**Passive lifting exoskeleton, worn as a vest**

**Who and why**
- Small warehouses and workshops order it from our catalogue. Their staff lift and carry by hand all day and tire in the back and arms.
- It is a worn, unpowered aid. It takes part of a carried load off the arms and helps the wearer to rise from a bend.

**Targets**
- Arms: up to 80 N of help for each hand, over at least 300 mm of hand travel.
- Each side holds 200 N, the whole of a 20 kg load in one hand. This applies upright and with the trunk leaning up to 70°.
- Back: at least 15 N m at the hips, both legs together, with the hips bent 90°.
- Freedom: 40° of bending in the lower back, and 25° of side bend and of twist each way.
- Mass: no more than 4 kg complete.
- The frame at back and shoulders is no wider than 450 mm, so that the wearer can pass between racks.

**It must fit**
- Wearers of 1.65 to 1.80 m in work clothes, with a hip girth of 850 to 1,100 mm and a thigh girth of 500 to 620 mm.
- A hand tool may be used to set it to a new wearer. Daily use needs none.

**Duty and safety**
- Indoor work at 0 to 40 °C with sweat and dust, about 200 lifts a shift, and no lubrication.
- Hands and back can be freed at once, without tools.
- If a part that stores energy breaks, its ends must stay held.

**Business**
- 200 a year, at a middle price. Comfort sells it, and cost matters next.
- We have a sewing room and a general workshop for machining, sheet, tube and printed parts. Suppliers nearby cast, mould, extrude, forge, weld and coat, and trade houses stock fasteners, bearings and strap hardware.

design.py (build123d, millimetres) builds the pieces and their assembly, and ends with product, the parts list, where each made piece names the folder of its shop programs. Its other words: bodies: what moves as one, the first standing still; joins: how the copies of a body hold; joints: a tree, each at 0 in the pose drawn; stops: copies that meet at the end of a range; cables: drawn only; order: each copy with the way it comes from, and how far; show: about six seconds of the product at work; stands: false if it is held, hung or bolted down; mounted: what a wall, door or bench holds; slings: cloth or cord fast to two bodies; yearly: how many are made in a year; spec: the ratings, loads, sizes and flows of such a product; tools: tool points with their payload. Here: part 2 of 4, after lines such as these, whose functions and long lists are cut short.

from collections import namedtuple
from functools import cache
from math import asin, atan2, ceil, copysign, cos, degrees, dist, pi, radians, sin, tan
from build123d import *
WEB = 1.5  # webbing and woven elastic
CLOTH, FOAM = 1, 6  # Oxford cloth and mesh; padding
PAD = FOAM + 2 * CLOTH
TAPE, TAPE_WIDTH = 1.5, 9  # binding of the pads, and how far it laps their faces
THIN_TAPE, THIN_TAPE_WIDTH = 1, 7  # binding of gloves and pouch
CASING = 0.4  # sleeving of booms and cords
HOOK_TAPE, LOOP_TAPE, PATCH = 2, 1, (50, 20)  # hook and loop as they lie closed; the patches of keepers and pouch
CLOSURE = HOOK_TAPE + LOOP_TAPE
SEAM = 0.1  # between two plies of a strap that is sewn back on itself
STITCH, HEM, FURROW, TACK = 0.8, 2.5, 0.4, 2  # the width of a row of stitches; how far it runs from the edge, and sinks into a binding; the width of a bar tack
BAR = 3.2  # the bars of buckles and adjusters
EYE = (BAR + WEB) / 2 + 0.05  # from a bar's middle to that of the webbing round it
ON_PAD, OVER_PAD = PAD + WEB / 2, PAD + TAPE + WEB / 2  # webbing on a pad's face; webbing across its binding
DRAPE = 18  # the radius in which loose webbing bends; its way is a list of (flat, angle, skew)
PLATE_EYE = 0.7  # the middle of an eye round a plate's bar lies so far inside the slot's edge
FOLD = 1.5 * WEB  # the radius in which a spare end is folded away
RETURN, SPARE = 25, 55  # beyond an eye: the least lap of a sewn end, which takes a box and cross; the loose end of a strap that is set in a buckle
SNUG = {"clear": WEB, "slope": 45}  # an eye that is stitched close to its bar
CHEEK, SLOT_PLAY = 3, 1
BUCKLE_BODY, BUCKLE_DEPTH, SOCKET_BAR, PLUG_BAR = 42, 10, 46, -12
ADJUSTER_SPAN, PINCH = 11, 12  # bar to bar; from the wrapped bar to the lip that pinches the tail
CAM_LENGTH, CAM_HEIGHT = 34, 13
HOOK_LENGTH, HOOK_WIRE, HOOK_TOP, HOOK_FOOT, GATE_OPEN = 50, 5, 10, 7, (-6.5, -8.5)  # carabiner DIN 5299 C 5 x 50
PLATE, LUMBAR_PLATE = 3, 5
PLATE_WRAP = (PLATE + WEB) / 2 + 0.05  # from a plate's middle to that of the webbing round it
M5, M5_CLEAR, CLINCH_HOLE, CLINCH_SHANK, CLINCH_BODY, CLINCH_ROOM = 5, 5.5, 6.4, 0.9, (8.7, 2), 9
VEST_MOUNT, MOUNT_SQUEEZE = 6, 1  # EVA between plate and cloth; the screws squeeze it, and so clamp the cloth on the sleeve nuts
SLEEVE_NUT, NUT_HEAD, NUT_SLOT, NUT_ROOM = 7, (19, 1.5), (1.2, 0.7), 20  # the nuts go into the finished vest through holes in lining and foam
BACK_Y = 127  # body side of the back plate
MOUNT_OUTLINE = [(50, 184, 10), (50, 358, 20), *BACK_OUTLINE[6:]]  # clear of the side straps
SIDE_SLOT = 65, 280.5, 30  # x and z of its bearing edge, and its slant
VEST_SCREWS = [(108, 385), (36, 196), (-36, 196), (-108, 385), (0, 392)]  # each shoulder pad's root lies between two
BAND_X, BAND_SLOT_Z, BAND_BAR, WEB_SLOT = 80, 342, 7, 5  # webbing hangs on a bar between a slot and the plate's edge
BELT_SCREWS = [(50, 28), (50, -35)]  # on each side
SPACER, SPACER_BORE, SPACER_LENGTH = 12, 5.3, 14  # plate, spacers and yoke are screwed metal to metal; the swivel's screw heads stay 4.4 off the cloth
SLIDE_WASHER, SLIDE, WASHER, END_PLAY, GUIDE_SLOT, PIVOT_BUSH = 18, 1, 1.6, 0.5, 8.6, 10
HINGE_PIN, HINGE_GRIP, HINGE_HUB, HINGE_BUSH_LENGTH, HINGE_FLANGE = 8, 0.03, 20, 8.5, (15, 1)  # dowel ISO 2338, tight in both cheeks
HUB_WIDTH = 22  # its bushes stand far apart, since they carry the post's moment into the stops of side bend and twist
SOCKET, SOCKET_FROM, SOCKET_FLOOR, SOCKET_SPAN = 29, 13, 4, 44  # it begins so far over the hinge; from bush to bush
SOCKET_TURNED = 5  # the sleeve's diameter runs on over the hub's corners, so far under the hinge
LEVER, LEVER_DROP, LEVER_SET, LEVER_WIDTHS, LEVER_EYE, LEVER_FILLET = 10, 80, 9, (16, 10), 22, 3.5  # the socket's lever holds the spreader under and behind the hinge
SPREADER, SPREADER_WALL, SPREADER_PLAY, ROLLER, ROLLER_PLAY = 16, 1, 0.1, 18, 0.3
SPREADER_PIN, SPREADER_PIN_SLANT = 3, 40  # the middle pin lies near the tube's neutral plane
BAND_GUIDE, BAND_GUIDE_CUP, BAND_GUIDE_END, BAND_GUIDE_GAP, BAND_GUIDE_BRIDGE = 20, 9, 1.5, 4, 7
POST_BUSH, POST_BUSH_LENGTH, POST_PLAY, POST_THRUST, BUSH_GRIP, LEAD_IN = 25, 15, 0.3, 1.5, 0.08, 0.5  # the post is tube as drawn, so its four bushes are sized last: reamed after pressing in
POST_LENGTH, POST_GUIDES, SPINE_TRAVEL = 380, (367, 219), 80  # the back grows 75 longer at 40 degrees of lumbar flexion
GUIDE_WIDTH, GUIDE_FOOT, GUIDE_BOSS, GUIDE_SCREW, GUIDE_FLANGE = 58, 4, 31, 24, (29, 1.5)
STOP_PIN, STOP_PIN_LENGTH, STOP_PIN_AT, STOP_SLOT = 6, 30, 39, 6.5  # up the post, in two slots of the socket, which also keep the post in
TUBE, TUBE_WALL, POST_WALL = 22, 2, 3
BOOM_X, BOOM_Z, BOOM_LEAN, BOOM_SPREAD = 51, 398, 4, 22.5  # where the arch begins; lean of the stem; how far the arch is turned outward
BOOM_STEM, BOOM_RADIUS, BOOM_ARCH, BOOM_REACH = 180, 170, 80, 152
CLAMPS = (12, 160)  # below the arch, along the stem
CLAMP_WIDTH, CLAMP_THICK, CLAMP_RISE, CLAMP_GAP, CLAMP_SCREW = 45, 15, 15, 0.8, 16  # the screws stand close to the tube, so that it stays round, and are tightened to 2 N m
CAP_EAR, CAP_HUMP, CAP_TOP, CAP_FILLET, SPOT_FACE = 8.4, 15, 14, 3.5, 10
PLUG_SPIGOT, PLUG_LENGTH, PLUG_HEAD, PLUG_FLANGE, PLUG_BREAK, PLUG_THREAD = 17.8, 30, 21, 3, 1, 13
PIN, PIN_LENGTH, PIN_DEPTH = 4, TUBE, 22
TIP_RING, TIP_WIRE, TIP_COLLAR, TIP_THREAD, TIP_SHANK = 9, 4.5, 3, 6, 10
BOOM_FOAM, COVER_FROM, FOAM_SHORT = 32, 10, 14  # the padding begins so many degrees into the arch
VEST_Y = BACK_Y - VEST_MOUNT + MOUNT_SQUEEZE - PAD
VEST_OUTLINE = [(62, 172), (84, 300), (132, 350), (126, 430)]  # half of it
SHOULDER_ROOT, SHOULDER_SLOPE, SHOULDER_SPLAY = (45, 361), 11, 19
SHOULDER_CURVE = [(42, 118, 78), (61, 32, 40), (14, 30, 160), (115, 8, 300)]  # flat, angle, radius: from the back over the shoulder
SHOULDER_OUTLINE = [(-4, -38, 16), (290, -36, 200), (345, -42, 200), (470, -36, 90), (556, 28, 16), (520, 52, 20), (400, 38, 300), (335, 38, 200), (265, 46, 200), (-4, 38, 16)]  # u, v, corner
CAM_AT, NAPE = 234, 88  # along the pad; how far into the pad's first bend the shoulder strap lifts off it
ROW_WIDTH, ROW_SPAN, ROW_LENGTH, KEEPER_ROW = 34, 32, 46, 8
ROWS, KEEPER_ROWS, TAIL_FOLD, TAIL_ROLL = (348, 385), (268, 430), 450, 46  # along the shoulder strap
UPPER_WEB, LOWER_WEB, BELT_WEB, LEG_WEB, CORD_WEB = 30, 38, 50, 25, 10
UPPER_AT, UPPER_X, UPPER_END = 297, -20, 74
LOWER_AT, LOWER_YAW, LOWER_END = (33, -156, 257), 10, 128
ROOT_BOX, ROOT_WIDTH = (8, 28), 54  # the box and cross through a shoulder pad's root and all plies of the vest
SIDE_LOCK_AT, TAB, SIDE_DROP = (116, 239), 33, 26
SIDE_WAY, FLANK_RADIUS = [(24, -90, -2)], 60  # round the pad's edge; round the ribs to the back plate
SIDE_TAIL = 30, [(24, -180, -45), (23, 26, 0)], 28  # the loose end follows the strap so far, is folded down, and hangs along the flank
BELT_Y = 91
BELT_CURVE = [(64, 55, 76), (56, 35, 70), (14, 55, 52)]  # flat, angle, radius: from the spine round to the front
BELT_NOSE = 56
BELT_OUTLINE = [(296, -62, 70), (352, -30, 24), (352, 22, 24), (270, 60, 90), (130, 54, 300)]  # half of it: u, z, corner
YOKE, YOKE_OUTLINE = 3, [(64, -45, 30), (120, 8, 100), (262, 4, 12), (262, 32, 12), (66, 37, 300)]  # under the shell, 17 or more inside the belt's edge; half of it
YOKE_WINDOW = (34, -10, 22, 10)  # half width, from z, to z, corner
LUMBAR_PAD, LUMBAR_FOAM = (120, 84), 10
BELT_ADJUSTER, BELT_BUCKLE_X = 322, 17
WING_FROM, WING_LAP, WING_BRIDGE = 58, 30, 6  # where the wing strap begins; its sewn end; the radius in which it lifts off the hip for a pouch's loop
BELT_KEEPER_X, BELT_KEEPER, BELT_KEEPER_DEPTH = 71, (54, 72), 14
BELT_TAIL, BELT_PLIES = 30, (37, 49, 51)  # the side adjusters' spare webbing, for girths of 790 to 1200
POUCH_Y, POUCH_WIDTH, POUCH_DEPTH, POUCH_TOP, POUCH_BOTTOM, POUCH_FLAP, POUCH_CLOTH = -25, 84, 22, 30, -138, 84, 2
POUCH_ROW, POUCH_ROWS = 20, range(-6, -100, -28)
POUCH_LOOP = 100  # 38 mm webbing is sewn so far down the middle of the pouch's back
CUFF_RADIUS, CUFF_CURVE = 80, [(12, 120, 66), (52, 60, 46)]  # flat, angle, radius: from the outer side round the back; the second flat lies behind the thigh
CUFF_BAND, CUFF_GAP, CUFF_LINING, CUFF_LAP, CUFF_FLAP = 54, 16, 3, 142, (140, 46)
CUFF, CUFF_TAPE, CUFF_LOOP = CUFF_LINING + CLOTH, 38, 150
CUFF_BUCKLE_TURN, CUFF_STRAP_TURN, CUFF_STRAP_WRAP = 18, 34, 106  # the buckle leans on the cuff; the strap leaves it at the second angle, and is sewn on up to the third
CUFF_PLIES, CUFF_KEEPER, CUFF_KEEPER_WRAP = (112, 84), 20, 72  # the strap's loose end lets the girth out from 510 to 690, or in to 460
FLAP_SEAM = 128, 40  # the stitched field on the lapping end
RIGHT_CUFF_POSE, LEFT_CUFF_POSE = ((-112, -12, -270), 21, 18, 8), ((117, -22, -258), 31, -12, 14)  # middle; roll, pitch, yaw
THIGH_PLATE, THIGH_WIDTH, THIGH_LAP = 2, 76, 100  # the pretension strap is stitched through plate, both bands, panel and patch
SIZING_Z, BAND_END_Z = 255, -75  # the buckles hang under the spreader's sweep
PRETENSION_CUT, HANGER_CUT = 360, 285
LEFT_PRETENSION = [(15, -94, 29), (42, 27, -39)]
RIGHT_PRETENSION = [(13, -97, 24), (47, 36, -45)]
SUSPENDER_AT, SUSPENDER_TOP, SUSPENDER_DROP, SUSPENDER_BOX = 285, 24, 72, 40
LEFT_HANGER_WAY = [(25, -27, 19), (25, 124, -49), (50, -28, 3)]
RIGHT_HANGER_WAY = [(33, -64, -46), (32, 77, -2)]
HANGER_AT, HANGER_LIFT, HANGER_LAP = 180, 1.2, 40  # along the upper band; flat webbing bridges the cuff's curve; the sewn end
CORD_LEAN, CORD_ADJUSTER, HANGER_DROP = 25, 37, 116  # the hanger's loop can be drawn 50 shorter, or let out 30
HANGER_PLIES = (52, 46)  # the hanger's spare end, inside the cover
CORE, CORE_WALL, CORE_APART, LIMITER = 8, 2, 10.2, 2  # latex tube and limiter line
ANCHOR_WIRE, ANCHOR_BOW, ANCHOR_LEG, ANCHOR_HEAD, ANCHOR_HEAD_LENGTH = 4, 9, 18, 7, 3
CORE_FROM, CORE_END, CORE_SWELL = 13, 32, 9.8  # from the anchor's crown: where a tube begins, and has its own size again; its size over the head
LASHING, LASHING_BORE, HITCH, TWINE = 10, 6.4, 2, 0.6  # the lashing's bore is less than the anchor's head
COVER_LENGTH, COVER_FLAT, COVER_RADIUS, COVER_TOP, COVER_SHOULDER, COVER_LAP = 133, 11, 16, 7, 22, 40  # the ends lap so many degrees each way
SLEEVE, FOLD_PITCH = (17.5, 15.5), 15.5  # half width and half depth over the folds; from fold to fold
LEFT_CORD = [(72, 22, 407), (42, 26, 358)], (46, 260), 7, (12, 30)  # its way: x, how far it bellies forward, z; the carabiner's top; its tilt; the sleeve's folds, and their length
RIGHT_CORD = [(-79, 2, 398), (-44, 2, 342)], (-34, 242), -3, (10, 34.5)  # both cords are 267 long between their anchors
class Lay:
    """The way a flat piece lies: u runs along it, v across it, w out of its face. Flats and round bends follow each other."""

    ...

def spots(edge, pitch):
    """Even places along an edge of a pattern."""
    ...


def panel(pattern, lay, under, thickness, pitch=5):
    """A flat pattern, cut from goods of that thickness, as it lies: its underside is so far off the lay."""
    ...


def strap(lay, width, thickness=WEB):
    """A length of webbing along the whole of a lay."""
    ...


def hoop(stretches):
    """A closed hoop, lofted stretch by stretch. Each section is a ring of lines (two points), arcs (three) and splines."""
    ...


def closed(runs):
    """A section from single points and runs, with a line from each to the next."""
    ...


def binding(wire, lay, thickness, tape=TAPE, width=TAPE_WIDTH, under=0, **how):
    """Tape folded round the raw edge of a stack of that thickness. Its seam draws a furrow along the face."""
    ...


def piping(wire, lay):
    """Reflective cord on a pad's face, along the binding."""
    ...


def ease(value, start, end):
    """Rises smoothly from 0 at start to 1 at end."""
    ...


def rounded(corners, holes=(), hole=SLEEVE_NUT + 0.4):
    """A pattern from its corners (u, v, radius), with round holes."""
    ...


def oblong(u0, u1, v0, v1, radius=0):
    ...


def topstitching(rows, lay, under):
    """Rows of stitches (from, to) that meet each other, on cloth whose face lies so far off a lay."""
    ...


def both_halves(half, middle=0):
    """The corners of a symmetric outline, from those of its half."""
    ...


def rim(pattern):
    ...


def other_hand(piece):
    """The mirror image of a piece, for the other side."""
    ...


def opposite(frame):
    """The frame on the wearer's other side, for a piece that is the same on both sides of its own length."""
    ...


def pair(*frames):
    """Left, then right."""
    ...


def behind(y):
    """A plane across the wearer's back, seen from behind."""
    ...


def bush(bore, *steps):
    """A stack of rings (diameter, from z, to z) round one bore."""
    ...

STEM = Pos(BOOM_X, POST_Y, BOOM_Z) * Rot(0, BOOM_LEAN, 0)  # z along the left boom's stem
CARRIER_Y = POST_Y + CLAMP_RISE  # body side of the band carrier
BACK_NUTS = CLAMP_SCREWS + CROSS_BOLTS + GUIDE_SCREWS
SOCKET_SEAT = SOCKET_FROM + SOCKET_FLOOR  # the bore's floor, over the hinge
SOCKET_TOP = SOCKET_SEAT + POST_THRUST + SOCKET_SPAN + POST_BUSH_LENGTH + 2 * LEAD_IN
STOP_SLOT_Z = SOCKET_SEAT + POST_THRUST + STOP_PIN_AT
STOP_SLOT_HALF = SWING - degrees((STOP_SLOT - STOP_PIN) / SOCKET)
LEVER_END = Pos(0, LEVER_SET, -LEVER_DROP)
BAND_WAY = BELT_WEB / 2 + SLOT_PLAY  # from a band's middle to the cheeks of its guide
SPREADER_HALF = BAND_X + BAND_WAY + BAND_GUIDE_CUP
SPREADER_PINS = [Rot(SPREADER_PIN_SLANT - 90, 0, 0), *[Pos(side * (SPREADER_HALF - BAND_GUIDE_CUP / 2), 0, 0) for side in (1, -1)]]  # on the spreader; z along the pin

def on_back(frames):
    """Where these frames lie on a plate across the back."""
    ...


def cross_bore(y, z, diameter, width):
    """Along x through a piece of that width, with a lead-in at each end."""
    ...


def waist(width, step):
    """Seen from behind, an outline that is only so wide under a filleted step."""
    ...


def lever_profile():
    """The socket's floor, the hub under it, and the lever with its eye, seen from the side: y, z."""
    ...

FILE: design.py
def make_post_socket():
    """The post stands in it along z, and the hinge runs along x through the origin. The lever swings out behind as the wearer bends."""
    with BuildPart() as socket:
        extrude(Plane.YZ * lever_profile(), HUB_WIDTH / 2, both=True)
        extrude(waist(LEVER, -HINGE_HUB / 2), 2 * SOCKET, both=True, mode=Mode.INTERSECT)
        split(bisect_by=Plane.XY.offset(SOCKET_FROM), keep=Keep.BOTTOM)
        add(bush(SOCKET, (2 * SOCKET, -SOCKET_TURNED, SOCKET_FROM)), mode=Mode.SUBTRACT)
        with Locations((0, 0, SOCKET_TOP)):
            Cylinder(SOCKET / 2, SOCKET_TOP - SOCKET_FROM, align=(Align.CENTER, Align.CENTER, Align.MAX))
            chamfer(socket.edges().sort_by(Axis.Z)[-1], LEAD_IN)
            CounterSinkHole(POST_BUSH / 2, POST_BUSH / 2 + LEAD_IN, SOCKET_TOP - SOCKET_SEAT, 90)
        with BuildSketch(Plane.XY.offset(STOP_SLOT_Z)):
            with PolarLocations(0, 2):
                Polygon((0, 0), *[(SOCKET, side * SOCKET * tan(radians(STOP_SLOT_HALF))) for side in (-1, 1)], align=None)
        extrude(amount=STOP_SLOT / 2, both=True, mode=Mode.SUBTRACT)
        with Locations(*[Pos(0, 0, STOP_SLOT_Z) * Rot(0, 0, side * STOP_SLOT_HALF) for side in (1, -1)]):
            Cylinder(STOP_SLOT / 2, 2 * SOCKET, rotation=(0, 90, 0), mode=Mode.SUBTRACT)
        cross_bore(0, 0, PIVOT_BUSH, HUB_WIDTH)
        cross_bore(LEVER_SET, -LEVER_DROP, SPREADER + SPREADER_PLAY, LEVER)
        with Locations(LEVER_END * SPREADER_PINS[0]):
            Cylinder(SPREADER_PIN / 2, 2 * LEVER_EYE, mode=Mode.SUBTRACT)
    return socket.part


def make_band_spreader():
    """It lies along x. The bands leave the frame over it, so they draw the post upright about its hinge."""
    with BuildPart() as spreader:
        add(bush(SPREADER - 2 * SPREADER_WALL, (SPREADER, -SPREADER_HALF, SPREADER_HALF)), rotation=(0, 90, 0))
        with Locations(*SPREADER_PINS):
            Cylinder(SPREADER_PIN / 2, 2 * SPREADER, mode=Mode.SUBTRACT)
    return spreader.part


def make_band_guide():
    """Two cheeks and a bridge keep the band on its roller; the cup at +x caps the spreader."""
    bridge = ROLLER / 2 + BAND_GUIDE_GAP
    with BuildPart() as guide:
        with BuildSketch(*[Plane.YZ.offset(x) for x in (-BAND_WAY - CHEEK, BAND_WAY)]):
            Circle(BAND_GUIDE / 2)
            Polygon((0, -ROLLER / 2), (bridge + CHEEK, -BAND_GUIDE_BRIDGE / 2), (bridge + CHEEK, BAND_GUIDE_BRIDGE / 2), (0, ROLLER / 2), align=None)
        extrude(amount=CHEEK)
        with Locations((0, bridge + CHEEK / 2)):
            Box(2 * BAND_WAY, CHEEK, BAND_GUIDE_BRIDGE)
        with BuildSketch(Plane.YZ.offset(BAND_WAY)):
            Circle(BAND_GUIDE / 2)
        extrude(amount=BAND_GUIDE_CUP + BAND_GUIDE_END)
        fillet(guide.edges().sort_by(Axis.X)[-1], BAND_GUIDE_END)
        with BuildSketch(Plane.YZ.offset(BAND_WAY + BAND_GUIDE_CUP)):
            Circle((SPREADER + ROLLER_PLAY) / 2)
        extrude(amount=-BAND_X, mode=Mode.SUBTRACT)
        chamfer(guide.edges(Select.LAST).filter_by(GeomType.CIRCLE).sort_by(Axis.X)[::2], LEAD_IN)
        with Locations((BAND_WAY + BAND_GUIDE_CUP / 2, 0)):
            Cylinder(SPREADER_PIN / 2, 2 * BAND_GUIDE, mode=Mode.SUBTRACT)
    return guide.part


def make_spine_post():
    """Its only hole lies in the neutral plane."""
    with BuildPart() as post:
        add(bush(TUBE - 2 * POST_WALL, (TUBE, 0, POST_LENGTH)))
        with Locations((0, 0, STOP_PIN_AT)):
            Cylinder(STOP_PIN / 2, 2 * TUBE, rotation=(0, 90, 0), mode=Mode.SUBTRACT)
    return post.part


def make_post_guide():
    """The post runs along y through the origin."""
    with BuildPart() as guide:
        with BuildSketch(Plane.XZ) as profile:
            Circle(GUIDE_BOSS / 2)
            with Locations((0, -CLAMP_RISE)):
                Rectangle(GUIDE_BOSS, CLAMP_RISE, align=(Align.CENTER, Align.MIN))
                Rectangle(GUIDE_WIDTH, GUIDE_FOOT, align=(Align.CENTER, Align.MIN))
                Rectangle(GUIDE_WIDTH, GUIDE_FOOT, align=(Align.CENTER, Align.MAX), mode=Mode.SUBTRACT)
            fillet([v for v in profile.vertices() if v.Y < -1 and abs(v.X) < GUIDE_SCREW], CAP_FILLET)
            fillet([v for v in profile.vertices() if abs(v.X) > GUIDE_SCREW], 1)
            Circle(POST_BUSH / 2, mode=Mode.SUBTRACT)
        extrude(amount=CLAMP_THICK / 2, both=True)
        chamfer([edge for edge in guide.edges().filter_by(GeomType.CIRCLE) if abs(edge.radius - POST_BUSH / 2) < 0.01], LEAD_IN)
        with GridLocations(2 * GUIDE_SCREW, 0, 2, 1):
            Cylinder(M5_CLEAR / 2, 4 * CLAMP_RISE, mode=Mode.SUBTRACT)
    return guide.part


def clamp_holes():
    with Locations((-CLAMP_SCREW, 0), (0, 0), (CLAMP_SCREW, 0)):
        Cylinder(M5_CLEAR / 2, 4 * CLAMP_RISE, mode=Mode.SUBTRACT)


def make_clamp_base():
    """The tube runs along y through the origin; the middle hole takes the cross bolt."""
    with BuildPart() as base:
        with BuildSketch(Plane.XZ) as profile:
            with Locations((0, -CLAMP_GAP / 2)):
                Rectangle(CLAMP_WIDTH, CLAMP_RISE - CLAMP_GAP / 2, align=(Align.CENTER, Align.MAX))
            fillet(profile.vertices(), 1)
            Circle(TUBE / 2, mode=Mode.SUBTRACT)
        extrude(amount=CLAMP_THICK / 2, both=True)
        clamp_holes()
    return base.part


def cap_blank():
    with BuildPart() as cap:
        with BuildSketch(Plane.XZ) as profile:
            Circle(CAP_HUMP)
            Rectangle(CLAMP_WIDTH, 2 * CAP_EAR)
            with Locations((0, CLAMP_GAP / 2)):
                Rectangle(CLAMP_WIDTH, CAP_TOP - CLAMP_GAP / 2, align=(Align.CENTER, Align.MIN), mode=Mode.INTERSECT)
            fillet([v for v in profile.vertices() if abs(v.Y - CAP_EAR) < 0.01 and abs(v.X) < CAP_HUMP], CAP_FILLET)
            fillet([v for v in profile.vertices() if abs(v.X) > CLAMP_WIDTH / 2 - 0.01], 1)
            Circle(TUBE / 2, mode=Mode.SUBTRACT)
        extrude(amount=CLAMP_THICK / 2, both=True)
    return cap.part


def make_clamp_cap():
    with BuildPart() as cap:
        add(cap_blank())
        with Locations((-CLAMP_SCREW, 0, CAP_EAR), (CLAMP_SCREW, 0, CAP_EAR)):
            Cylinder(SPOT_FACE / 2, CAP_TOP, align=(Align.CENTER, Align.CENTER, Align.MIN), mode=Mode.SUBTRACT)
        clamp_holes()
    return cap.part


def make_post_clamp_cap():
    """Its ears are tapped. Two screws at 2 N m grip the post against the pull of cords and bands."""
    with BuildPart() as cap:
        add(cap_blank())
        with GridLocations(2 * CLAMP_SCREW, 0, 2, 1):
            Cylinder(M5 / 2, 4 * CLAMP_RISE, mode=Mode.SUBTRACT)
    return cap.part


# ---------------------------------------------------------------- booms: the stem along x, the arch toward y
BOOM = STEM * Rot(0, 0, BOOM_SPREAD) * Plane((0, 0, 0), (0, 0, 1), (1, 0, 0)).location
BOOMS = [BOOM, opposite(BOOM) * Rot(180, 0, 0)]
ARCH_END = Pos(0, BOOM_RADIUS, 0) * Rot(0, 0, BOOM_ARCH - 90) * Pos(BOOM_RADIUS, 0, 0) * Rot(-90, 0, 0)
BOOM_END = ARCH_END * Pos(0, 0, BOOM_REACH)  # z out of the tube's mouth
TIPS = [boom * BOOM_END for boom in BOOMS]
FEET = [boom * Pos(-BOOM_STEM, 0, 0) * Rot(0, -90, 0) for boom in BOOMS]


def boom_tube(outside, inside, reach, stem=0, skip=0):
    """Along the boom's middle line; skip leaves out the first degrees of the arch."""
    start = Pos(0, BOOM_RADIUS, 0) * Rot(0, 0, skip) * Pos(-stem, -BOOM_RADIUS, 0)
    with BuildPart() as tube:
        with BuildLine() as path:
            arch = CenterArc((0, BOOM_RADIUS), BOOM_RADIUS, skip - 90, BOOM_ARCH - skip)
            PolarLine(arch @ 1, reach, BOOM_ARCH)
            if stem:
                Line(start.position, arch @ 0)
        with BuildSketch(Plane(start.position, z_dir=arch % 0)):
            Circle(outside / 2)
            Circle(inside / 2, mode=Mode.SUBTRACT)
        sweep(path=path.line)
    return tube.part


def cross_bolt_way(side):
    return Vector(0, cos(radians(BOOM_SPREAD)), side * -sin(radians(BOOM_SPREAD)))


def boom(side):
    """Left (1) and right (-1) differ in the turn of the cross bolt's hole."""
    with BuildPart() as core:
        add(boom_tube(TUBE, TUBE - 2 * TUBE_WALL, BOOM_REACH, BOOM_STEM))
        with Locations(Plane((-CLAMPS[1], 0, 0), z_dir=cross_bolt_way(side))):
            Cylinder(M5_CLEAR / 2, 2 * TUBE, mode=Mode.SUBTRACT)
        with Locations((BOOM_END * Pos(0, 0, -PIN_DEPTH)).position):
            Cylinder(PIN / 2, 2 * TUBE, mode=Mode.SUBTRACT)
    return core.part


def make_left_boom():
    return boom(1)


def make_right_boom():
    return boom(-1)


def make_tip_plug():
    """Its shoulder is at z = 0; M6 for the eye."""
    with BuildPart() as plug:
        Cylinder(PLUG_SPIGOT / 2, PLUG_LENGTH, align=(Align.CENTER, Align.CENTER, Align.MAX))
        chamfer(plug.edges().sort_by(Axis.Z)[0], PLUG_BREAK)
        Cylinder(PLUG_HEAD / 2, PLUG_FLANGE, align=(Align.CENTER, Align.CENTER, Align.MIN))
        chamfer(plug.edges().sort_by(Axis.Z)[-1], PLUG_BREAK)
        with Locations((0, 0, PLUG_FLANGE)):
            Hole(TIP_THREAD / 2, PLUG_THREAD)
            Hole((TIP_THREAD - 1) / 2, PLUG_THREAD + 4)
        with Locations((0, 0, -PIN_DEPTH)):
            Cylinder(PIN / 2, TUBE, rotation=(90, 0, 0), mode=Mode.SUBTRACT)
    return plug.part


def make_boom_foam():
    return boom_tube(BOOM_FOAM, TUBE, BOOM_REACH - FOAM_SHORT, skip=COVER_FROM)


def make_boom_cover():
    """Its seam and creases lie inside the arch, and it is drawn into pleats round the eye."""
    arch, rings = BOOM_RADIUS * radians(BOOM_ARCH), []
    foam_start, foam_end = BOOM_RADIUS * radians(COVER_FROM), arch + BOOM_REACH - FOAM_SHORT
    stations = [(foam_start + (foam_end - foam_start) * k / 48, BOOM_FOAM / 2) for k in range(49)]
    stations += [(foam_end + on, radius) for on, radius in ((6, 15.5), (11, 14.6), (15.5, 13), (18.5, 11.2), (20, 9.2))]
    around = [radians(0.5 + 359 * k / 40) for k in range(41)]
    for s, radius in stations:
        turn = min(s, arch) / BOOM_RADIUS
        ahead, inward = Vector(cos(turn), sin(turn)), Vector(-sin(turn), cos(turn))
        middle = Vector(0, BOOM_RADIUS) - inward * BOOM_RADIUS + ahead * (s - turn * BOOM_RADIUS)
        crease = 1.1 * abs(sin(pi * s / 46)) ** 0.6 * (s < foam_end + 1)
        pleat = 0.8 * max(1 - abs(s - foam_end - 10) / 16, 0)
        inside, outside = [[middle + (inward * cos(a) + Vector(0, 0, sin(a))) * (radius + wall + crease * (0.6 + 0.4 * cos(a)) + pleat * (1 - cos(10 * a))) for a in around] for wall in (0, CASING)]
        arcs = [Edge.make_spline(points, parameters=list(range(len(around)))) for points in (inside, outside[::-1])]
        rings.append(Wire([arcs[0], Edge.make_line(inside[-1], outside[-1]), arcs[1], Edge.make_line(outside[0], inside[0])]))
    with BuildPart() as cover:
        add(Solid.make_loft(rings), clean=False)
    return cover.part


# ---------------------------------------------------------------- vest
VEST = Lay.on(behind(VEST_Y).location)


def vest_pattern(**holes):
    return rounded(both_halves([(u, v, 30) for u, v in VEST_OUTLINE]), VEST_SCREWS, **holes)


def make_vest_lining():
    return panel(vest_pattern(hole=NUT_ROOM), VEST, 0, CLOTH)


def make_vest_foam():
    return panel(vest_pattern(hole=NUT_ROOM), VEST, CLOTH, FOAM)


def make_vest_shell():
    return panel(vest_pattern(), VEST, CLOTH + FOAM, CLOTH)


def make_vest_binding():
    return binding(rim(vest_pattern()), VEST, PAD, pitch=15)


def make_vest_mount_pad():
    with BuildSketch() as pattern:
        add(rounded(both_halves(MOUNT_OUTLINE), VEST_SCREWS))
        with Locations(*on_back(BACK_NUTS)):
            Circle(CLINCH_ROOM / 2, mode=Mode.SUBTRACT)
    return panel(pattern.sketch, VEST, PAD, VEST_MOUNT)


# the left shoulder pad: up the back, over the shoulder and down the chest
SHOULDER = Lay((SHOULDER_ROOT[0], VEST_Y - PAD - TAPE, SHOULDER_ROOT[1]), Vector(0, 0, 1).rotate(Axis.Y, SHOULDER_SPLAY), (0, 1, 0)).curve(SHOULDER_CURVE, SHOULDER_SLOPE - SHOULDER_SPLAY).run(60)
COLLAR, CHEST = SHOULDER.flats[2], SHOULDER.flats[3]
CAM = SHOULDER.at(CAM_AT, 0, ON_PAD + EYE)
SHOULDER_STRAP = Lay.on(CAM * Pos(-CAM_LENGTH + 4, 0, EYE + WEB + SEAM) * Rot(0, 0, 180)).onto(SHOULDER.rolled(0, NAPE).offset(ON_PAD).location, 30)
SHOULDER_STRAP = SHOULDER_STRAP.onto(SHOULDER.flats[0].offset(ON_PAD).location, SHOULDER_CURVE[0][2] + ON_PAD).run(26).reversed()
SHOULDER_STRAP.onto(COLLAR.offset(ON_PAD).location, 20).onto(CHEST.offset(ON_PAD).location, SHOULDER_CURVE[2][2] + ON_PAD)
SHOULDER_STRAP.run(TAIL_FOLD - SHOULDER_STRAP.u).bend(180, (KEEPER_ROW - WEB) / 2).run(TAIL_ROLL).bend(180, FOLD).run(20)
ROW_AT = [SHOULDER_STRAP.at(u, 0, -WEB / 2) for u in ROWS]

KEEPER_ROW_AT = [SHOULDER.at(CAM_AT + 5 + ROW_WIDTH / 2, 0, PAD), SHOULDER_STRAP.at(KEEPER_ROWS[1], 0, -WEB / 2)]
ROW_TACKS = [frame * Rot(0, 0, turn) * Pos((ROW_LENGTH - 3 * TACK) / 2, 0, CLOTH) for frame in pair(*ROW_AT, *KEEPER_ROW_AT) for turn in (90, -90)]
ROOT_SEAMS = pair(SHOULDER.at(ROOT_BOX[0]) * Rot(180, 0, 0), SHOULDER.at(ROOT_BOX[0], 0, 2 * PAD + TAPE))  # one seam's two faces: on the pad's lining, and on the vest's shell


@cache
def make_left_shoulder_lining():
    return panel(rounded(SHOULDER_OUTLINE), SHOULDER, 0, CLOTH)


@cache
def make_left_shoulder_foam():
    return panel(rounded(SHOULDER_OUTLINE), SHOULDER, CLOTH, FOAM)


@cache
def make_left_shoulder_shell():
    return panel(rounded(SHOULDER_OUTLINE), SHOULDER, CLOTH + FOAM, CLOTH)


@cache
def make_left_shoulder_binding():
    return binding(rim(rounded(SHOULDER_OUTLINE)), SHOULDER, PAD)


@cache
def make_left_shoulder_piping():
    return piping(rim(rounded(SHOULDER_OUTLINE)), SHOULDER)


@cache
def make_left_shoulder_strap():
    """Sewn on with the pad's root; drawn through the cam buckle, it snugs the back plate to the shoulders. Its spare end is rolled up."""
    return strap(SHOULDER_STRAP, UPPER_WEB)


def make_right_shoulder_lining():
    return other_hand(make_left_shoulder_lining())


def make_right_shoulder_foam():
    return other_hand(make_left_shoulder_foam())


def make_right_shoulder_shell():
    return other_hand(make_left_shoulder_shell())


def make_right_shoulder_binding():
    return other_hand(make_left_shoulder_binding())


def make_right_shoulder_piping():
    return other_hand(make_left_shoulder_piping())


def make_right_shoulder_strap():
    return other_hand(make_left_shoulder_strap())


def make_cam_tab_strap():
    return strap(Lay.from_bar(Pos(), **SNUG).run(TAB), UPPER_WEB)


def row(height, angle, width=ROW_WIDTH):
    """A row of modular webbing: sewn down at both ends, and arched over a strap."""
    half = Lay((0, 0, height + CLOTH / 2), (0, 1, 0), (0, 0, 1)).run(ROW_SPAN / 2).jog(-height, angle, 1.5 * CLOTH).upto((0, ROW_LENGTH / 2, 0))
    return strap(half.reversed().run(ROW_SPAN / 2).jog(-height, angle, 1.5 * CLOTH).upto((0, -ROW_LENGTH / 2, 0)), width, CLOTH)


def make_webbing_row():
    return row(WEB, 40)


def make_keeper_row():
    return row(KEEPER_ROW, 90)


# chest straps: each buckle's hollow half is on the wearer's left
UPPER_SPOT = SHOULDER.point(UPPER_AT, -25, OVER_PAD)
UPPER_FACE = Vector(0, COLLAR.z_dir.Y, COLLAR.z_dir.Z).normalized()
UPPER_BUCKLE = Plane(Vector(UPPER_X, UPPER_SPOT.Y, UPPER_SPOT.Z) + UPPER_FACE * (EYE + 1.5), (1, 0, 0), UPPER_FACE).location
LOWER_BUCKLE = Pos(*LOWER_AT) * Rot(0, 0, LOWER_YAW) * Rot(90, 0, 0)
ON_CHEST = CHEST.offset(OVER_PAD).location


def socket_bar(buckle, turn=0):
    return buckle * Pos(SOCKET_BAR, 0, 0) * Rot(0, turn, 0)


def plug_bar(buckle):
    return buckle * Pos(PLUG_BAR, 0, 0) * Rot(0, 0, 180)


def make_left_upper_chest_strap():
    lay = Lay.from_bar(socket_bar(UPPER_BUCKLE), tail=8).onto(COLLAR.offset(OVER_PAD).location, 10)
    return strap(lay.upto((UPPER_END, UPPER_SPOT.Y, UPPER_SPOT.Z)).reversed().spare(RETURN - 8), UPPER_WEB)


def make_right_upper_chest_strap():
    lay = Lay.from_bar(plug_bar(UPPER_BUCKLE), tail=8).onto(opposite(COLLAR.offset(OVER_PAD).location), 10)
    return strap(lay.upto((-UPPER_END, UPPER_SPOT.Y, UPPER_SPOT.Z)).reversed().spare(20).stow(18), UPPER_WEB)


def make_left_lower_chest_strap():
    lay = Lay.from_bar(socket_bar(LOWER_BUCKLE, 86), -1, 6).onto(ON_CHEST, 4).upto((LOWER_END, 0, 0))
    return strap(lay.reversed().spare(RETURN + 18), LOWER_WEB)


LOWER_STRAP = Lay.from_bar(plug_bar(LOWER_BUCKLE)).curve([(28, LOWER_YAW + 2, 30), (18, 48, 20)]).onto(ON_CHEST, 8).upto((-LOWER_END, 0, 0))
CHEST_KEEPER = LOWER_STRAP.at(LOWER_STRAP.u - 74, 0, -WEB / 2)


def make_right_lower_chest_strap():
    return strap(LOWER_STRAP.reversed().spare(SPARE + 20), LOWER_WEB)


def keeper(height, depth, width, lap=8, gap=SEAM):
    """A loop round a strap, lapped in front; the strap's back lies at z = 0."""
    radius = (depth + CLOTH) / 2
    side = height - 2 * radius
    lay = Lay((0, -side / 2 + lap, depth + CLOTH / 2), (0, -1, 0), (0, 0, 1)).run(lap).bend(-180, radius).run(side).bend(-180, radius + (CLOTH + gap) / 2).run(side)
    return strap(lay, width, CLOTH)


def make_chest_keeper():
    return keeper(LOWER_WEB + 6, 4, 22)


SIDE_LOCK = Plane((SIDE_LOCK_AT[0], CHEST.offset(OVER_PAD + WEB + EYE).origin.Y, SIDE_LOCK_AT[1]), (1, 0, 0), (0, -1, 0)).location * Rot(0, 0, -SIDE_DROP)


def make_side_tab_strap():
    return strap(Lay.from_bar(Pos(), **SNUG).run(TAB), LOWER_WEB)


@cache
def make_left_side_strap():
    """From the shoulder pad round the ribs to the back plate. It crosses no joint of the frame, so it can be drawn snug."""
    follows, folds, hangs = SIDE_TAIL
    lay = Lay.from_bar(SIDE_LOCK * Pos(ADJUSTER_SPAN, 0, 0), tail=4).twist(SIDE_WAY, DRAPE / 2).onto(behind(BACK_Y + PLATE / 2 - PLATE_WRAP).location, FLANK_RADIUS)
    lay.upto((SIDE_SLOT[0], BACK_Y, SIDE_SLOT[1])).run(-PLATE_EYE).eye(radius=PLATE_WRAP, clear=BAND_BAR)
    return strap(lay.reversed().spare(follows).twist(folds, FOLD).run(hangs), LOWER_WEB)


def make_right_side_strap():
    return other_hand(make_left_side_strap())


# ---------------------------------------------------------------- hip belt: from the right wing's nose round the back to the left one
BELT_HALF = Lay((0, BELT_Y, 0), (-1, 0, 0), (0, 1, 0)).curve(BELT_CURVE).run(BELT_NOSE + 10)
BELT = BELT_HALF.reversed().curve(BELT_CURVE).run(BELT_NOSE + 10)
BELT_MID = BELT_HALF.u
LUMBAR_PAD_LAY = Lay((0, BELT_Y - YOKE - TAPE, 0), (1, 0, 0), (0, -1, 0))


def belt_pattern(outline=BELT_OUTLINE, hole=0):
    holes = both_halves([(x, -z) for x, z in BELT_SCREWS if hole], BELT_MID)
    return rounded(both_halves([(u, -z, radius) for u, z, radius in outline], BELT_MID), holes, hole)


def make_belt_lining():
    return panel(belt_pattern(), BELT, -YOKE, CLOTH)


def make_belt_foam():
    return panel(belt_pattern(hole=CLINCH_ROOM + 1), BELT, CLOTH - YOKE, FOAM)


def make_hip_yoke():
    """Leads the frame's load round to the hip crests.
    It is deep at the screws, and its slim wings spring in or out with 5 N a mm.
    One blank is rolled in two widths, for hips 280 to 335 and 335 to 390 wide; it is drawn on hips between them."""
    half, low, high, corner = YOKE_WINDOW
    with BuildSketch() as pattern:
        add(belt_pattern(YOKE_OUTLINE))
        add(oblong(BELT_MID - half, BELT_MID + half, -high, -low, corner), mode=Mode.SUBTRACT)
    with BuildPart() as yoke:
        add(panel(pattern.sketch, BELT, CLOTH + FOAM - YOKE, YOKE))
        with Locations(*[behind(BELT_Y + PAD).location * Pos(x, z) for x, z in both_halves(BELT_SCREWS)]):
            Hole(CLINCH_HOLE / 2, PAD)
    return yoke.part


def make_belt_shell():
    return panel(belt_pattern(hole=SPACER + 1), BELT, CLOTH + FOAM, CLOTH)


def make_belt_binding():
    return binding(rim(belt_pattern()), BELT, PAD + YOKE, under=-YOKE)


def make_belt_piping():
    return piping(rim(belt_pattern()), BELT)


def lumbar_pad_pattern():
    return oblong(-LUMBAR_PAD[0] / 2, LUMBAR_PAD[0] / 2, -LUMBAR_PAD[1] / 2, LUMBAR_PAD[1] / 2, 18)


def make_lumbar_mesh():
    return panel(lumbar_pad_pattern(), LUMBAR_PAD_LAY, 0, CLOTH)


def make_lumbar_foam():
    return panel(lumbar_pad_pattern(), LUMBAR_PAD_LAY, CLOTH, LUMBAR_FOAM)


def make_lumbar_binding():
    return binding(rim(lumbar_pad_pattern()), LUMBAR_PAD_LAY, LUMBAR_FOAM + 2 * CLOTH, pitch=15)


BELT_LOCK = BELT.at(BELT_MID + BELT_ADJUSTER, 0, OVER_PAD + EYE)
WING_STRAP = Lay.on(BELT.at(BELT_MID + WING_FROM, 0, ON_PAD))
for flat, height, radius in zip(BELT.flats[4:], (ON_PAD, OVER_PAD, OVER_PAD), (BELT_CURVE[0][2] + ON_PAD, WING_BRIDGE, BELT_CURVE[2][2] + OVER_PAD)):
    WING_STRAP.onto(flat.offset(height).location, radius)
WING_STRAP.upto(BELT_LOCK.position).eye(tail=2, **SNUG).spare(WING_LAP - 2)
BELT_FOLD = BELT_LOCK * Pos(ADJUSTER_SPAN + 32, 0, -EYE)
BELT_FRONT = Plane((0, BELT_FOLD.position.Y, 0), (1, 0, 0), (0, -1, 0))
BELT_BUCKLE = BELT_FRONT.location * Pos(BELT_BUCKLE_X, 0, EYE) * Rot(0, 0, 180)
BELT_KEEPERS = [BELT_FRONT.location * Pos(side * BELT_KEEPER_X, -4, -WEB / 2) for side in (1, -1)]


def make_wing_strap():
    """Sewn along the belt's wing, from the sacrum to the side adjuster; over the hip it bridges between two bar tacks."""
    return strap(WING_STRAP, BELT_WEB)


def belt_front_strap(lock, bar):
    """It runs free through buckle and side adjuster. The adjuster's long tail draws the belt tight, and is folded away over the buckle's short one."""
    lay = Lay.from_bar(lock * Pos(ADJUSTER_SPAN, 0, 0), tail=2).onto(BELT_FRONT.location, 10).upto(bar.position).eye(tail=BELT_TAIL)
    return strap(lay.reversed().spare(BELT_TAIL).jog(-WEB - SEAM).run(BELT_PLIES[0]).stow(*BELT_PLIES[1:]), BELT_WEB)


def make_left_belt_strap():
    return belt_front_strap(BELT_LOCK, plug_bar(BELT_BUCKLE))


def make_right_belt_strap():
    return belt_front_strap(opposite(BELT_LOCK), socket_bar(BELT_BUCKLE))


def make_belt_keeper():
    """A wrap with hook and loop: it is sewn to nothing, and comes off while the belt is set."""
    return keeper(BELT_KEEPER[1], BELT_KEEPER_DEPTH, BELT_KEEPER[0], PATCH[1] + 4, CLOSURE)


# the pouch on the right hip: its back runs on over the top as the flap
POUCH_X = BELT.flats[1].offset(PAD + 2 * FOLD + WEB).origin.X
POUCH_OUT = POUCH_DEPTH + 2 * POUCH_CLOTH + CLOSURE
POUCH = Lay((POUCH_X - POUCH_CLOTH, POUCH_Y, POUCH_BOTTOM), (0, 0, 1), (1, 0, 0)).curve([(POUCH_TOP - POUCH_BOTTOM - 12, 90, 10), (POUCH_OUT - 22, 90, 10)]).run(POUCH_FLAP)
POUCH_HALF = POUCH_WIDTH / 2 - THIN_TAPE_WIDTH - 1
POUCH_ROW_AT = [Plane((POUCH_X - POUCH_CLOTH - POUCH_DEPTH / 2, POUCH_Y - POUCH_HALF - CLOTH / 2, z), (0, 0, 1), (0, -1, 0)).location for z in POUCH_ROWS]
POUCH_FRONT = Lay((POUCH_X - POUCH_CLOTH - POUCH_DEPTH, POUCH_Y, POUCH_BOTTOM), (0, 0, 1), (-1, 0, 0))
PATCHES = [frame * Pos(0, (BELT_KEEPER_DEPTH + CLOTH - BELT_KEEPER[1] + PATCH[1]) / 2 + 2, BELT_KEEPER_DEPTH + CLOTH) for frame in BELT_KEEPERS]
PATCHES += [POUCH_FRONT.at(POUCH_TOP - POUCH_BOTTOM - POUCH_FLAP + PATCH[1] / 2, 0, POUCH_CLOTH, 90)]


def pouch_back_pattern():
    return oblong(0, POUCH.u, -POUCH_WIDTH / 2, POUCH_WIDTH / 2, 12)


def pouch_front_pattern():
    return oblong(0, POUCH_TOP - POUCH_BOTTOM - 14, -POUCH_WIDTH / 2, POUCH_WIDTH / 2, 12)


def make_pouch_back():
    return panel(pouch_back_pattern(), POUCH, 0, POUCH_CLOTH, pitch=2.5)


def make_pouch_back_binding():
    return binding(rim(pouch_back_pattern()), POUCH, POUCH_CLOTH, THIN_TAPE, THIN_TAPE_WIDTH, pitch=4)


def make_pouch_front():
    return panel(pouch_front_pattern(), POUCH_FRONT, 0, POUCH_CLOTH)


def make_pouch_front_binding():
    return binding(rim(pouch_front_pattern()), POUCH_FRONT, POUCH_CLOTH, THIN_TAPE, THIN_TAPE_WIDTH, pitch=15)


def make_pouch_loop_strap():
    """It hangs the pouch from its top on the wing strap, and is closed under that with a box and cross."""
    top = BELT_WEB / 2
    lay = Lay((POUCH_X + WEB / 2, POUCH_Y, top - POUCH_LOOP), (0, 0, 1), (1, 0, 0))
    return strap(lay.run(POUCH_LOOP - WEB).eye(radius=FOLD, clear=BELT_WEB), LOWER_WEB)


def make_pouch_row():
    """A row of modular webbing on the pouch's front gusset."""
    return strap(Lay.on(Pos(-POUCH_ROW / 2, 0, WEB / 2)).run(POUCH_ROW), POUCH_DEPTH - 4)


def make_pouch_gusset():
    half, x = POUCH_HALF, POUCH_X - POUCH_CLOTH - POUCH_DEPTH / 2
    high = POUCH_TOP - POUCH_BOTTOM - 42
    lay = Lay((x, POUCH_Y - half, POUCH_BOTTOM + high + 18), (0, 0, -1), (0, -1, 0)).curve([(high, 90, 10), (2 * half - 20, 90, 10)]).run(high)
    return strap(lay, POUCH_DEPTH, CLOTH)


# ---------------------------------------------------------------- thigh cuffs: z up the thigh, the right cuff's outer side at -x
CUFF_OUTER = CUFF_RADIUS + CUFF + CLOSURE
CUFF_START = Lay((-CUFF_RADIUS, 0, 0), (0, -1, 0), (-1, 0, 0)).curve([(0, 122, CUFF_RADIUS), (4, 30, 30)]).run(10)
CUFF_LAY = CUFF_START.reversed().curve(CUFF_CURVE).upto((0, 0, 0)).bend(-CUFF_LAP, CUFF_OUTER)
CUFF_REAR = CUFF_LAY.bends[3].start.X - CUFF_CURVE[1][0] / 2  # along the band
CUFF_PITCH = (CUFF_BAND + CUFF_GAP) / 2
CUFFS = [Pos(*at) * Rot(0, roll, 0) * Rot(pitch, 0, 0) * Rot(0, 0, -side * yaw) * Rot(0, 90 + 90 * side, 0) for side, (at, roll, pitch, yaw) in ((1, LEFT_CUFF_POSE), (-1, RIGHT_CUFF_POSE))]
CUFF_BANDS = [cuff * Pos(0, 0, z) for cuff in CUFFS for z in (CUFF_PITCH, -CUFF_PITCH)]
CUFF_HALF = CUFF_PITCH + CUFF_BAND / 2 - 2
CUFF_TAB = Lay.on(CUFF_LAY.at(CUFF_LAY.u - 32, 0, CUFF + CLOTH + WEB / 2)).curve([(2, 19, CUFF_OUTER + CUFF + CLOTH + WEB / 2), (2, 14, 6)]).run(18).eye(tail=4).spare(20)
CUFF_BUCKLE = CUFF_TAB.bar() * Rot(0, -CUFF_BUCKLE_TURN, 0) * Pos(-SOCKET_BAR, 0, 0)
CUFF_KEEPER_AT = CUFF_LAY.at(CUFF_LAY.bends[2].start.X + radians(CUFF_KEEPER_WRAP) * CUFF_CURVE[0][2], 0, CUFF)
THIGH_SEATS = [cuff * CUFF_LAY.at(CUFF_REAR, 0, CUFF + THIGH_PLATE + WEB / 2) for cuff in CUFFS]


def make_cuff_lining():
    """Foam that is faced with mesh, like the panel."""
    return panel(oblong(0, CUFF_LAY.u - 0.5, 1 - CUFF_BAND / 2, CUFF_BAND / 2 - 1, 4), CUFF_LAY, 0, CUFF_LINING)


def make_cuff_shell():
    return panel(oblong(0, CUFF_LAY.u - 0.5, -CUFF_BAND / 2, CUFF_BAND / 2, 4), CUFF_LAY, CUFF_LINING, CLOTH)


def make_cuff_flap():
    """Backs the hook tape, which keeps the band's lapping end in place while it is buckled."""
    return panel(oblong(CUFF_LAY.u - CUFF_FLAP[0], CUFF_LAY.u - 3, -CUFF_FLAP[1] / 2, CUFF_FLAP[1] / 2, 2), CUFF_LAY, CUFF, CLOTH)


def make_flap_stitching():
    start, half = CUFF_LAY.u - CUFF_FLAP[0] + HEM, FLAP_SEAM[1] / 2
    return topstitching([((start, -half), (start, half)), *[((start, v), (start + FLAP_SEAM[0], v)) for v in (half, -half)]], CUFF_LAY, CUFF + CLOTH)


def make_cuff_hook_tape():
    return panel(oblong(CUFF_LAY.u - CUFF_FLAP[0], CUFF_LAY.u - 3, -CUFF_TAPE / 2, CUFF_TAPE / 2), CUFF_LAY, -HOOK_TAPE, HOOK_TAPE)


def make_cuff_loop_tape():
    start = CUFF_LAY.bends[1].start.X + 2
    return panel(oblong(start, start + CUFF_LOOP, -CUFF_TAPE / 2, CUFF_TAPE / 2), CUFF_LAY, CUFF, LOOP_TAPE)


def make_cuff_panel():
    """Joins the two bands behind the thigh."""
    return panel(oblong(CUFF_REAR - 128, CUFF_REAR + 64, -CUFF_HALF, CUFF_HALF, 14), CUFF_LAY, -CUFF_LINING, CUFF_LINING)


def make_cuff_patch_strap():
    """Backs the box and cross that holds the pretension strap."""
    return strap(Lay.on(CUFF_LAY.at(CUFF_REAR, -THIGH_LAP / 2, -CUFF_LINING - WEB / 2, 90)).run(THIGH_LAP), BELT_WEB)


def make_cuff_strap():
    """Sewn on beside the thigh plate, it sets the girth in the buckle's plug. Its loose end is folded once, under the keeper."""
    radius = CUFF_CURVE[0][2] + CUFF + WEB / 2
    seat = CUFF_LAY.rolled(2, radians(CUFF_STRAP_WRAP) * CUFF_CURVE[0][2]).offset(CUFF + WEB / 2).location
    lay = Lay.from_bar(plug_bar(CUFF_BUCKLE) * Rot(0, CUFF_STRAP_TURN, 0), tail=4).onto(seat, radius).run(2).reversed().spare(CUFF_PLIES[0])
    outer = radius + WEB + SEAM + 2 * FOLD
    return strap(lay.stow(2, side=-1).bend(-degrees(CUFF_PLIES[1] / outer), outer).run(2), UPPER_WEB)


def make_cuff_tab_strap():
    return strap(CUFF_TAB, UPPER_WEB)


def make_cuff_keeper():
    return row(KEEPER_ROW, 90, CUFF_KEEPER)


# ---------------------------------------------------------------- back bands: sizing strap, adjuster, elastic, buckle, pretension strap, thigh plate
def hanging(x, z):
    """A bar behind the band carrier; x points down."""
    return Plane((x, CARRIER_Y + PLATE / 2 + PLATE_WRAP + EYE, z), (0, 0, -1), (0, 1, 0)).location


SIZING_LOCK = hanging(BAND_X, SIZING_Z - ADJUSTER_SPAN) * Rot(0, 0, 180)
BAND_BUCKLE = hanging(BAND_X, BAND_END_Z - SOCKET_BAR) * Rot(0, 0, 180)


def make_sizing_strap():
    lay = Lay.from_bar(hanging(BAND_X, BAND_SLOT_Z - PLATE_EYE) * Pos(0, 0, -PLATE_WRAP - EYE), -1, radius=PLATE_WRAP, clear=BAND_BAR)
    return strap(lay.upto((0, 0, SIZING_Z)).eye(tail=18).stow(SPARE + RETURN, radius=BAR), BELT_WEB)


def make_elastic_band():
    """Bending draws it out over the spreader's roller and the buttocks."""
    return strap(Lay.from_bar(SIZING_LOCK * Rot(0, 0, 180)).upto((0, 0, BAND_END_Z)).eye(), BELT_WEB)


BAND_BUCKLES = pair(BAND_BUCKLE)


def pretension(k, way):
    """From its buckle down the middle of the thigh plate."""
    lay = Lay.from_bar(plug_bar(BAND_BUCKLES[k])).twist(way, DRAPE).onto(THIGH_SEATS[k], DRAPE / 2)
    return lay.upto(THIGH_SEATS[k].position).run(THIGH_LAP / 2).cut_to(PRETENSION_CUT)


def make_left_pretension_strap():
    return strap(pretension(0, LEFT_PRETENSION), BELT_WEB)


def make_right_pretension_strap():
    return strap(pretension(1, RIGHT_PRETENSION), BELT_WEB)


def make_thigh_plate():
    """Sewn across both bands of a cuff, it shares the elastic's pull between them."""
    return panel(oblong(CUFF_REAR - THIGH_WIDTH / 2, CUFF_REAR + THIGH_WIDTH / 2, -CUFF_HALF, CUFF_HALF, 10), CUFF_LAY, CUFF, THIGH_PLATE)


# ---------------------------------------------------------------- suspenders: each bends at the wearer's hip
SUSPENDERS = pair(BELT.at(BELT_MID + SUSPENDER_AT, -SUSPENDER_TOP, OVER_PAD + WEB, 90))
SUSPENDER = Lay.on(Pos()).run(SUSPENDER_TOP + SUSPENDER_DROP).eye(**SNUG)
SUSPENDER_LOCKS = [seat * SUSPENDER.bar() * Rot(0, 0, 180) for seat in SUSPENDERS]
HANGER_SEATS = [band * CUFF_LAY.at(HANGER_AT, 0, -WEB / 2 - HANGER_LIFT) for band in CUFF_BANDS[1:3]]


def make_suspender_strap():
    """A box and cross goes through it, the wing strap and the belt's shell."""
    return strap(SUSPENDER, LEG_WEB)


def cuff_hanger(lock, way, seat):
    lay = Lay.from_bar(lock * Pos(ADJUSTER_SPAN, 0, 0), tail=4).twist(way, DRAPE / 2).onto(seat, DRAPE / 2)
    return strap(lay.upto(seat.position).run(HANGER_LAP - CUFF_BAND / 2).cut_to(HANGER_CUT), LEG_WEB)


def make_left_cuff_hanger_strap():
    return cuff_hanger(SUSPENDER_LOCKS[0], LEFT_HANGER_WAY, HANGER_SEATS[0])


def make_right_cuff_hanger_strap():
    return cuff_hanger(SUSPENDER_LOCKS[1], RIGHT_HANGER_WAY, HANGER_SEATS[1])


# ---------------------------------------------------------------- cords: hanger with its adjuster, anchor, two latex tubes, anchor, carabiner
TIP_EYES = [tip * Pos(0, 0, PLUG_FLANGE) for tip in TIPS]
EYE_CENTRE = (TIP_EYES[0] * Pos(0, 0, TIP_COLLAR + TIP_RING)).position
CORD_DOWN = Vector(0, 0, -1).rotate(Axis.Y, CORD_LEAN)
HANGER_EYE, HANGER_SAG = (TIP_WIRE + WEB) / 2 + 0.6, 1.7  # flat webbing bridges the curve of a round eye
EYE_WIRE = Plane(TIP_EYES[0]).y_dir.cross(CORD_DOWN).normalized()  # the way the eye's wire runs where the hanger bears on it
EYE_SEAT = EYE_CENTRE + EYE_WIRE.cross(Plane(TIP_EYES[0]).y_dir) * TIP_RING
HANGER_BAR = Plane(EYE_SEAT - CORD_DOWN * HANGER_SAG, CORD_DOWN, CORD_DOWN.cross(EYE_WIRE)).location
CORD_LOCK = Pos(CORD_ADJUSTER, 0, HANGER_EYE + EYE)  # on the hanger, whose z looks toward the wearer's middle
HOOK_TURN = 155
HALF_TURNS = [[pi * (half + n / 8) for n in range(9)] for half in (0, 1)]


def hook_frame(cord):
    """x down the carabiner from its upper bow."""
    _, (x, z), tilt, _ = cord
    return Pos(x, HANGER_BAR.position.Y, z) * Rot(0, -tilt, 0) * Rot(0, 0, HOOK_TURN) * Rot(0, 90, 0)


CORDS, LANES = (LEFT_CORD, RIGHT_CORD), ((-1, 1), (1, -1))  # the inner and the outer tube's leg
HOOKS = [hook_frame(cord) for cord in CORDS]
ANCHORS = [frame for bar, hook in zip(pair(HANGER_BAR), HOOKS)
           for frame in (bar * Pos(HANGER_DROP - 1.3, 0, 0), hook * Pos((HOOK_WIRE + ANCHOR_WIRE) / 2 + 0.05, 0, 0) * Rot(90, 0, 180))]  # upper and lower of each cord


def make_hanger_strap():
    """One loop from the adjuster through the boom's eye and the cord's anchor, and back. Pulling its tail down raises the help at level forearms from 15 to 30 N."""
    lay = Lay.from_bar(CORD_LOCK * Rot(0, 0, 180)).upto((0, 0, 0)).bend(-180, HANGER_EYE).run(HANGER_DROP).bend(-180, HANGER_EYE)
    return strap(lay.upto((CORD_ADJUSTER + ADJUSTER_SPAN, 0, 0)).eye(tail=HANGER_PLIES[0]).stow(HANGER_PLIES[1], radius=BAR), CORD_WEB)


def make_core_anchor():
    """A staple with a head on each leg; its crown is at the origin, and its legs run along x."""
    with BuildPart() as anchor:
        with BuildLine() as wire:
            bow = CenterArc((ANCHOR_BOW, 0), ANCHOR_BOW, 90, 180)
            for end in (0, 1):
                PolarLine(bow @ end, ANCHOR_LEG - ANCHOR_HEAD_LENGTH, 0)
        neck = Plane.YZ.offset(ANCHOR_BOW + ANCHOR_LEG - ANCHOR_HEAD_LENGTH)
        with BuildSketch(neck):
            with Locations((ANCHOR_BOW, 0)):
                Circle(ANCHOR_WIRE / 2)
        sweep(path=wire.line)
        with BuildSketch(neck):
            with GridLocations(2 * ANCHOR_BOW, 0, 2, 1):
                Circle(ANCHOR_HEAD / 2)
        extrude(amount=ANCHOR_HEAD_LENGTH)
        fillet([edge for edge in anchor.edges().filter_by(GeomType.CIRCLE) if abs(edge.radius - ANCHOR_HEAD / 2) < 0.01], 0.6)
    return anchor.part


@cache
def cord_path(k):
    """The middle line of the left (0) or right cord, from crown to crown of its anchors."""
    top, foot = [Edge.make_line(anchor.position, (anchor * Pos(CORE_END, 0, 0)).position) for anchor in ANCHORS[2 * k:2 * k + 2]]
    middle = Edge.make_spline([top @ 1, *[Vector(x, HANGER_BAR.position.Y - belly, z) for x, belly, z in CORDS[k][0]], foot @ 1], [top % 1, -(foot % 1)])
    return middle, middle.length + 2 * CORE_END


@cache
def on_cord(k, s):
    """The plane across a cord, so far down it; x runs from tube to tube, and twists from the one anchor's way to the other's."""
    middle, length = cord_path(k)
    inside = min(max(s, CORE_END), length - CORE_END)
    t = (inside - CORE_END) / middle.length
    first, last = [Plane(anchor).y_dir for anchor in ANCHORS[2 * k:2 * k + 2]]
    ahead, across = middle % t, first + (last * copysign(1, last.dot(first)) - first) * ease(t, 0, 0.45)
    return Plane(middle @ t + ahead * (s - inside), across - ahead * across.dot(ahead), ahead)


def spread(k, s):
    """1 at the anchors, which hold the tubes apart, and 0 where they lie together."""
    return 1 - ease(min(s, cord_path(k)[1] - s), CORE_END, CORE_END + 24)

def cord_core(k, lane):
    """Latex tube 8 x 2 on the one leg (lane 1) or the other: at full stretch, 170%, the two of a cord pull 80 N.
    Each end is pushed over the anchor's head, and squeezed by 40% under the lashing behind it."""
    (middle, length), head, bore = cord_path(k), ANCHOR_BOW + ANCHOR_LEG, CORE - 2 * CORE_WALL
    neck = head - ANCHOR_HEAD_LENGTH
    end = [(head, ANCHOR_HEAD), (neck, ANCHOR_HEAD), (neck, bore), (CORE_FROM, bore), (CORE_FROM, LASHING_BORE),
           (CORE_FROM + LASHING, LASHING_BORE), (neck - 0.5, CORE_SWELL), (head, CORE_SWELL)]  # from the crown; diameter
    places = [CORE_END + middle.length * t for t in spots(middle, 10)]
    profile = [[step] for step in end] + [[(s, CORE) for s in places]] + [[(length - s, d)] for s, d in end[::-1]] + [[(s, bore) for s in places[::-1]]]
    def spot(s, diameter, a):
        aside = lane * (CORE_APART / 2 + (ANCHOR_BOW - CORE_APART / 2) * spread(k, s))
        return on_cord(k, s).from_local_coords((aside + diameter / 2 * cos(a), diameter / 2 * sin(a)))
    return hoop([[closed([[spot(*step, a) for step in run] for run in profile]) for a in half] for half in HALF_TURNS])


LASHINGS = [end * Pos(lane * ANCHOR_BOW, 0, 0) for k in (0, 1)
            for end in (on_cord(k, CORE_FROM).location, on_cord(k, cord_path(k)[1] - CORE_FROM).location * Rot(180, 0, 0)) for lane in LANES[k]]


def make_lashing():
    """Waxed twine, hitched to the anchor's leg, wound over the tube in two layers, and ended in a constrictor knot."""
    with BuildPart() as lashing:
        add(bush(LASHING_BORE, (LASHING_BORE + 4 * TWINE, 0, LASHING)))
        add(bush(ANCHOR_WIRE, (LASHING_BORE + TWINE / 2, -HITCH, 0)))
    return lashing.part


def sleeve_section(k, a):
    """The sleeve's cloth along one side of a cord. Each fold swells from a crease on the tubes, rolls over, and runs back in on top of the next."""
    length, (folds, reach) = cord_path(k)[1], CORDS[k][3]
    first = length - CORE_END + 4 - reach - FOLD_PITCH * (folds - 1)
    def spot(s, wide, deep):
        return on_cord(k, s).from_local_coords((wide * cos(a), deep * sin(a)))
    def snug(s, wall=CASING):
        apart, end = spread(k, s), min(s, length - s)
        drawn, stitched = 1 - ease(end, ANCHOR_BOW, CORE_FROM), 1 - ease(end, CORE_FROM, CORE_END - 4)
        wall += 6 * ease(s, COVER_LENGTH - HANGER_DROP, CORE_END + 8) * (s < first + FOLD_PITCH / 2)
        return spot(s, (CORE_APART + CORE) / 2 + 1 + 4.2 * apart - 2.1 * drawn - 1.2 * stitched + wall, 6.3 + 1.8 * apart - 3 * drawn + wall)
    def wave(n):
        return 3.6 * sin(2.4 * n + 2 * k) * cos(a + 0.3 * n) + 2.2 * sin(1.9 * n - k) * cos(2 * a) + 1.5 * sin(3 * a + 1.9 * n)
    outside, inside = [[[snug(length - s, wall)] for s in (CORE_END - 4, CORE_FROM, ANCHOR_BOW)] for wall in (CASING, 0)]
    for n in reversed(range(folds)):
        start, root = [snug(first + FOLD_PITCH * m + wave(m) / 2) for m in (n, n + 1)]
        crest = spot(first + reach + FOLD_PITCH * n + wave(n) * ease(folds - n, 0, 3), *[half + 0.9 * sin(2.7 * n + 2 * a + k) for half in SLEEVE])
        slope, out = (outside[0][0] - root).normalized(), snug(first + FOLD_PITCH * (n + 2), 9) - root
        up = (out - slope * out.dot(slope)).normalized()
        roll = max((crest - root).dot(up) / 2 - CASING, 3 * CASING)
        centre = root + slope * min((crest - root).dot(slope), (outside[0][0] - root).length) + up * (roll + 2 * CASING)
        waist = root + slope * 2 + up * max((centre + up * roll + start - root * 2).dot(up) / 2, 6 * CASING)
        def fold(wall):
            top, nose, under = [centre + way * (roll - wall) for way in (up, slope, -up)]
            return [[waist - up * wall, (waist + top) / 2 + up * (1.2 - wall / 2), top], [top, nose, under]]
        outside = fold(0) + [[root + up * CASING], [root]] + outside
        inside = fold(CASING) + [[root + (up * 2 - slope) * CASING], [root - (up + slope) * CASING]] + inside
    head = [ANCHOR_BOW, *[CORE_FROM + (first + wave(0) / 2 - CORE_FROM) * n / 7 for n in range(8)]]
    outside, inside = [[[snug(head[0], wall)], [snug(s, wall) for s in head[1:]]] + runs for runs, wall in ((outside, CASING), (inside, 0))]
    return closed(outside + [run[::-1] for run in inside[::-1]])


def sleeve(k):
    """Drawn in round both anchors' legs, and stitched to the lashings. Its nested folds hold more cloth than the whole stretch takes, so that it carries no load."""
    return hoop([[sleeve_section(k, a) for a in half] for half in HALF_TURNS])


def make_left_sleeve():
    return sleeve(0)


def make_right_sleeve():
    return sleeve(1)


# the cover goes once round the hanger, and laps behind it; v runs up the cord
COVER_STEP = (CLOTH + HOOK_TAPE) / 2
COVER = Lay((0, -COVER_RADIUS, COVER_STEP / 2), (0, 0, -1), (0, -1, 0)).curve([(COVER_FLAT / 2, COVER_LAP, COVER_RADIUS - COVER_STEP)]).reversed()
COVER.curve([(COVER_FLAT / 2, 180, COVER_RADIUS), (COVER_FLAT, 180, COVER_RADIUS + COVER_STEP), (COVER_FLAT, COVER_LAP, COVER_RADIUS + 2 * COVER_STEP)])
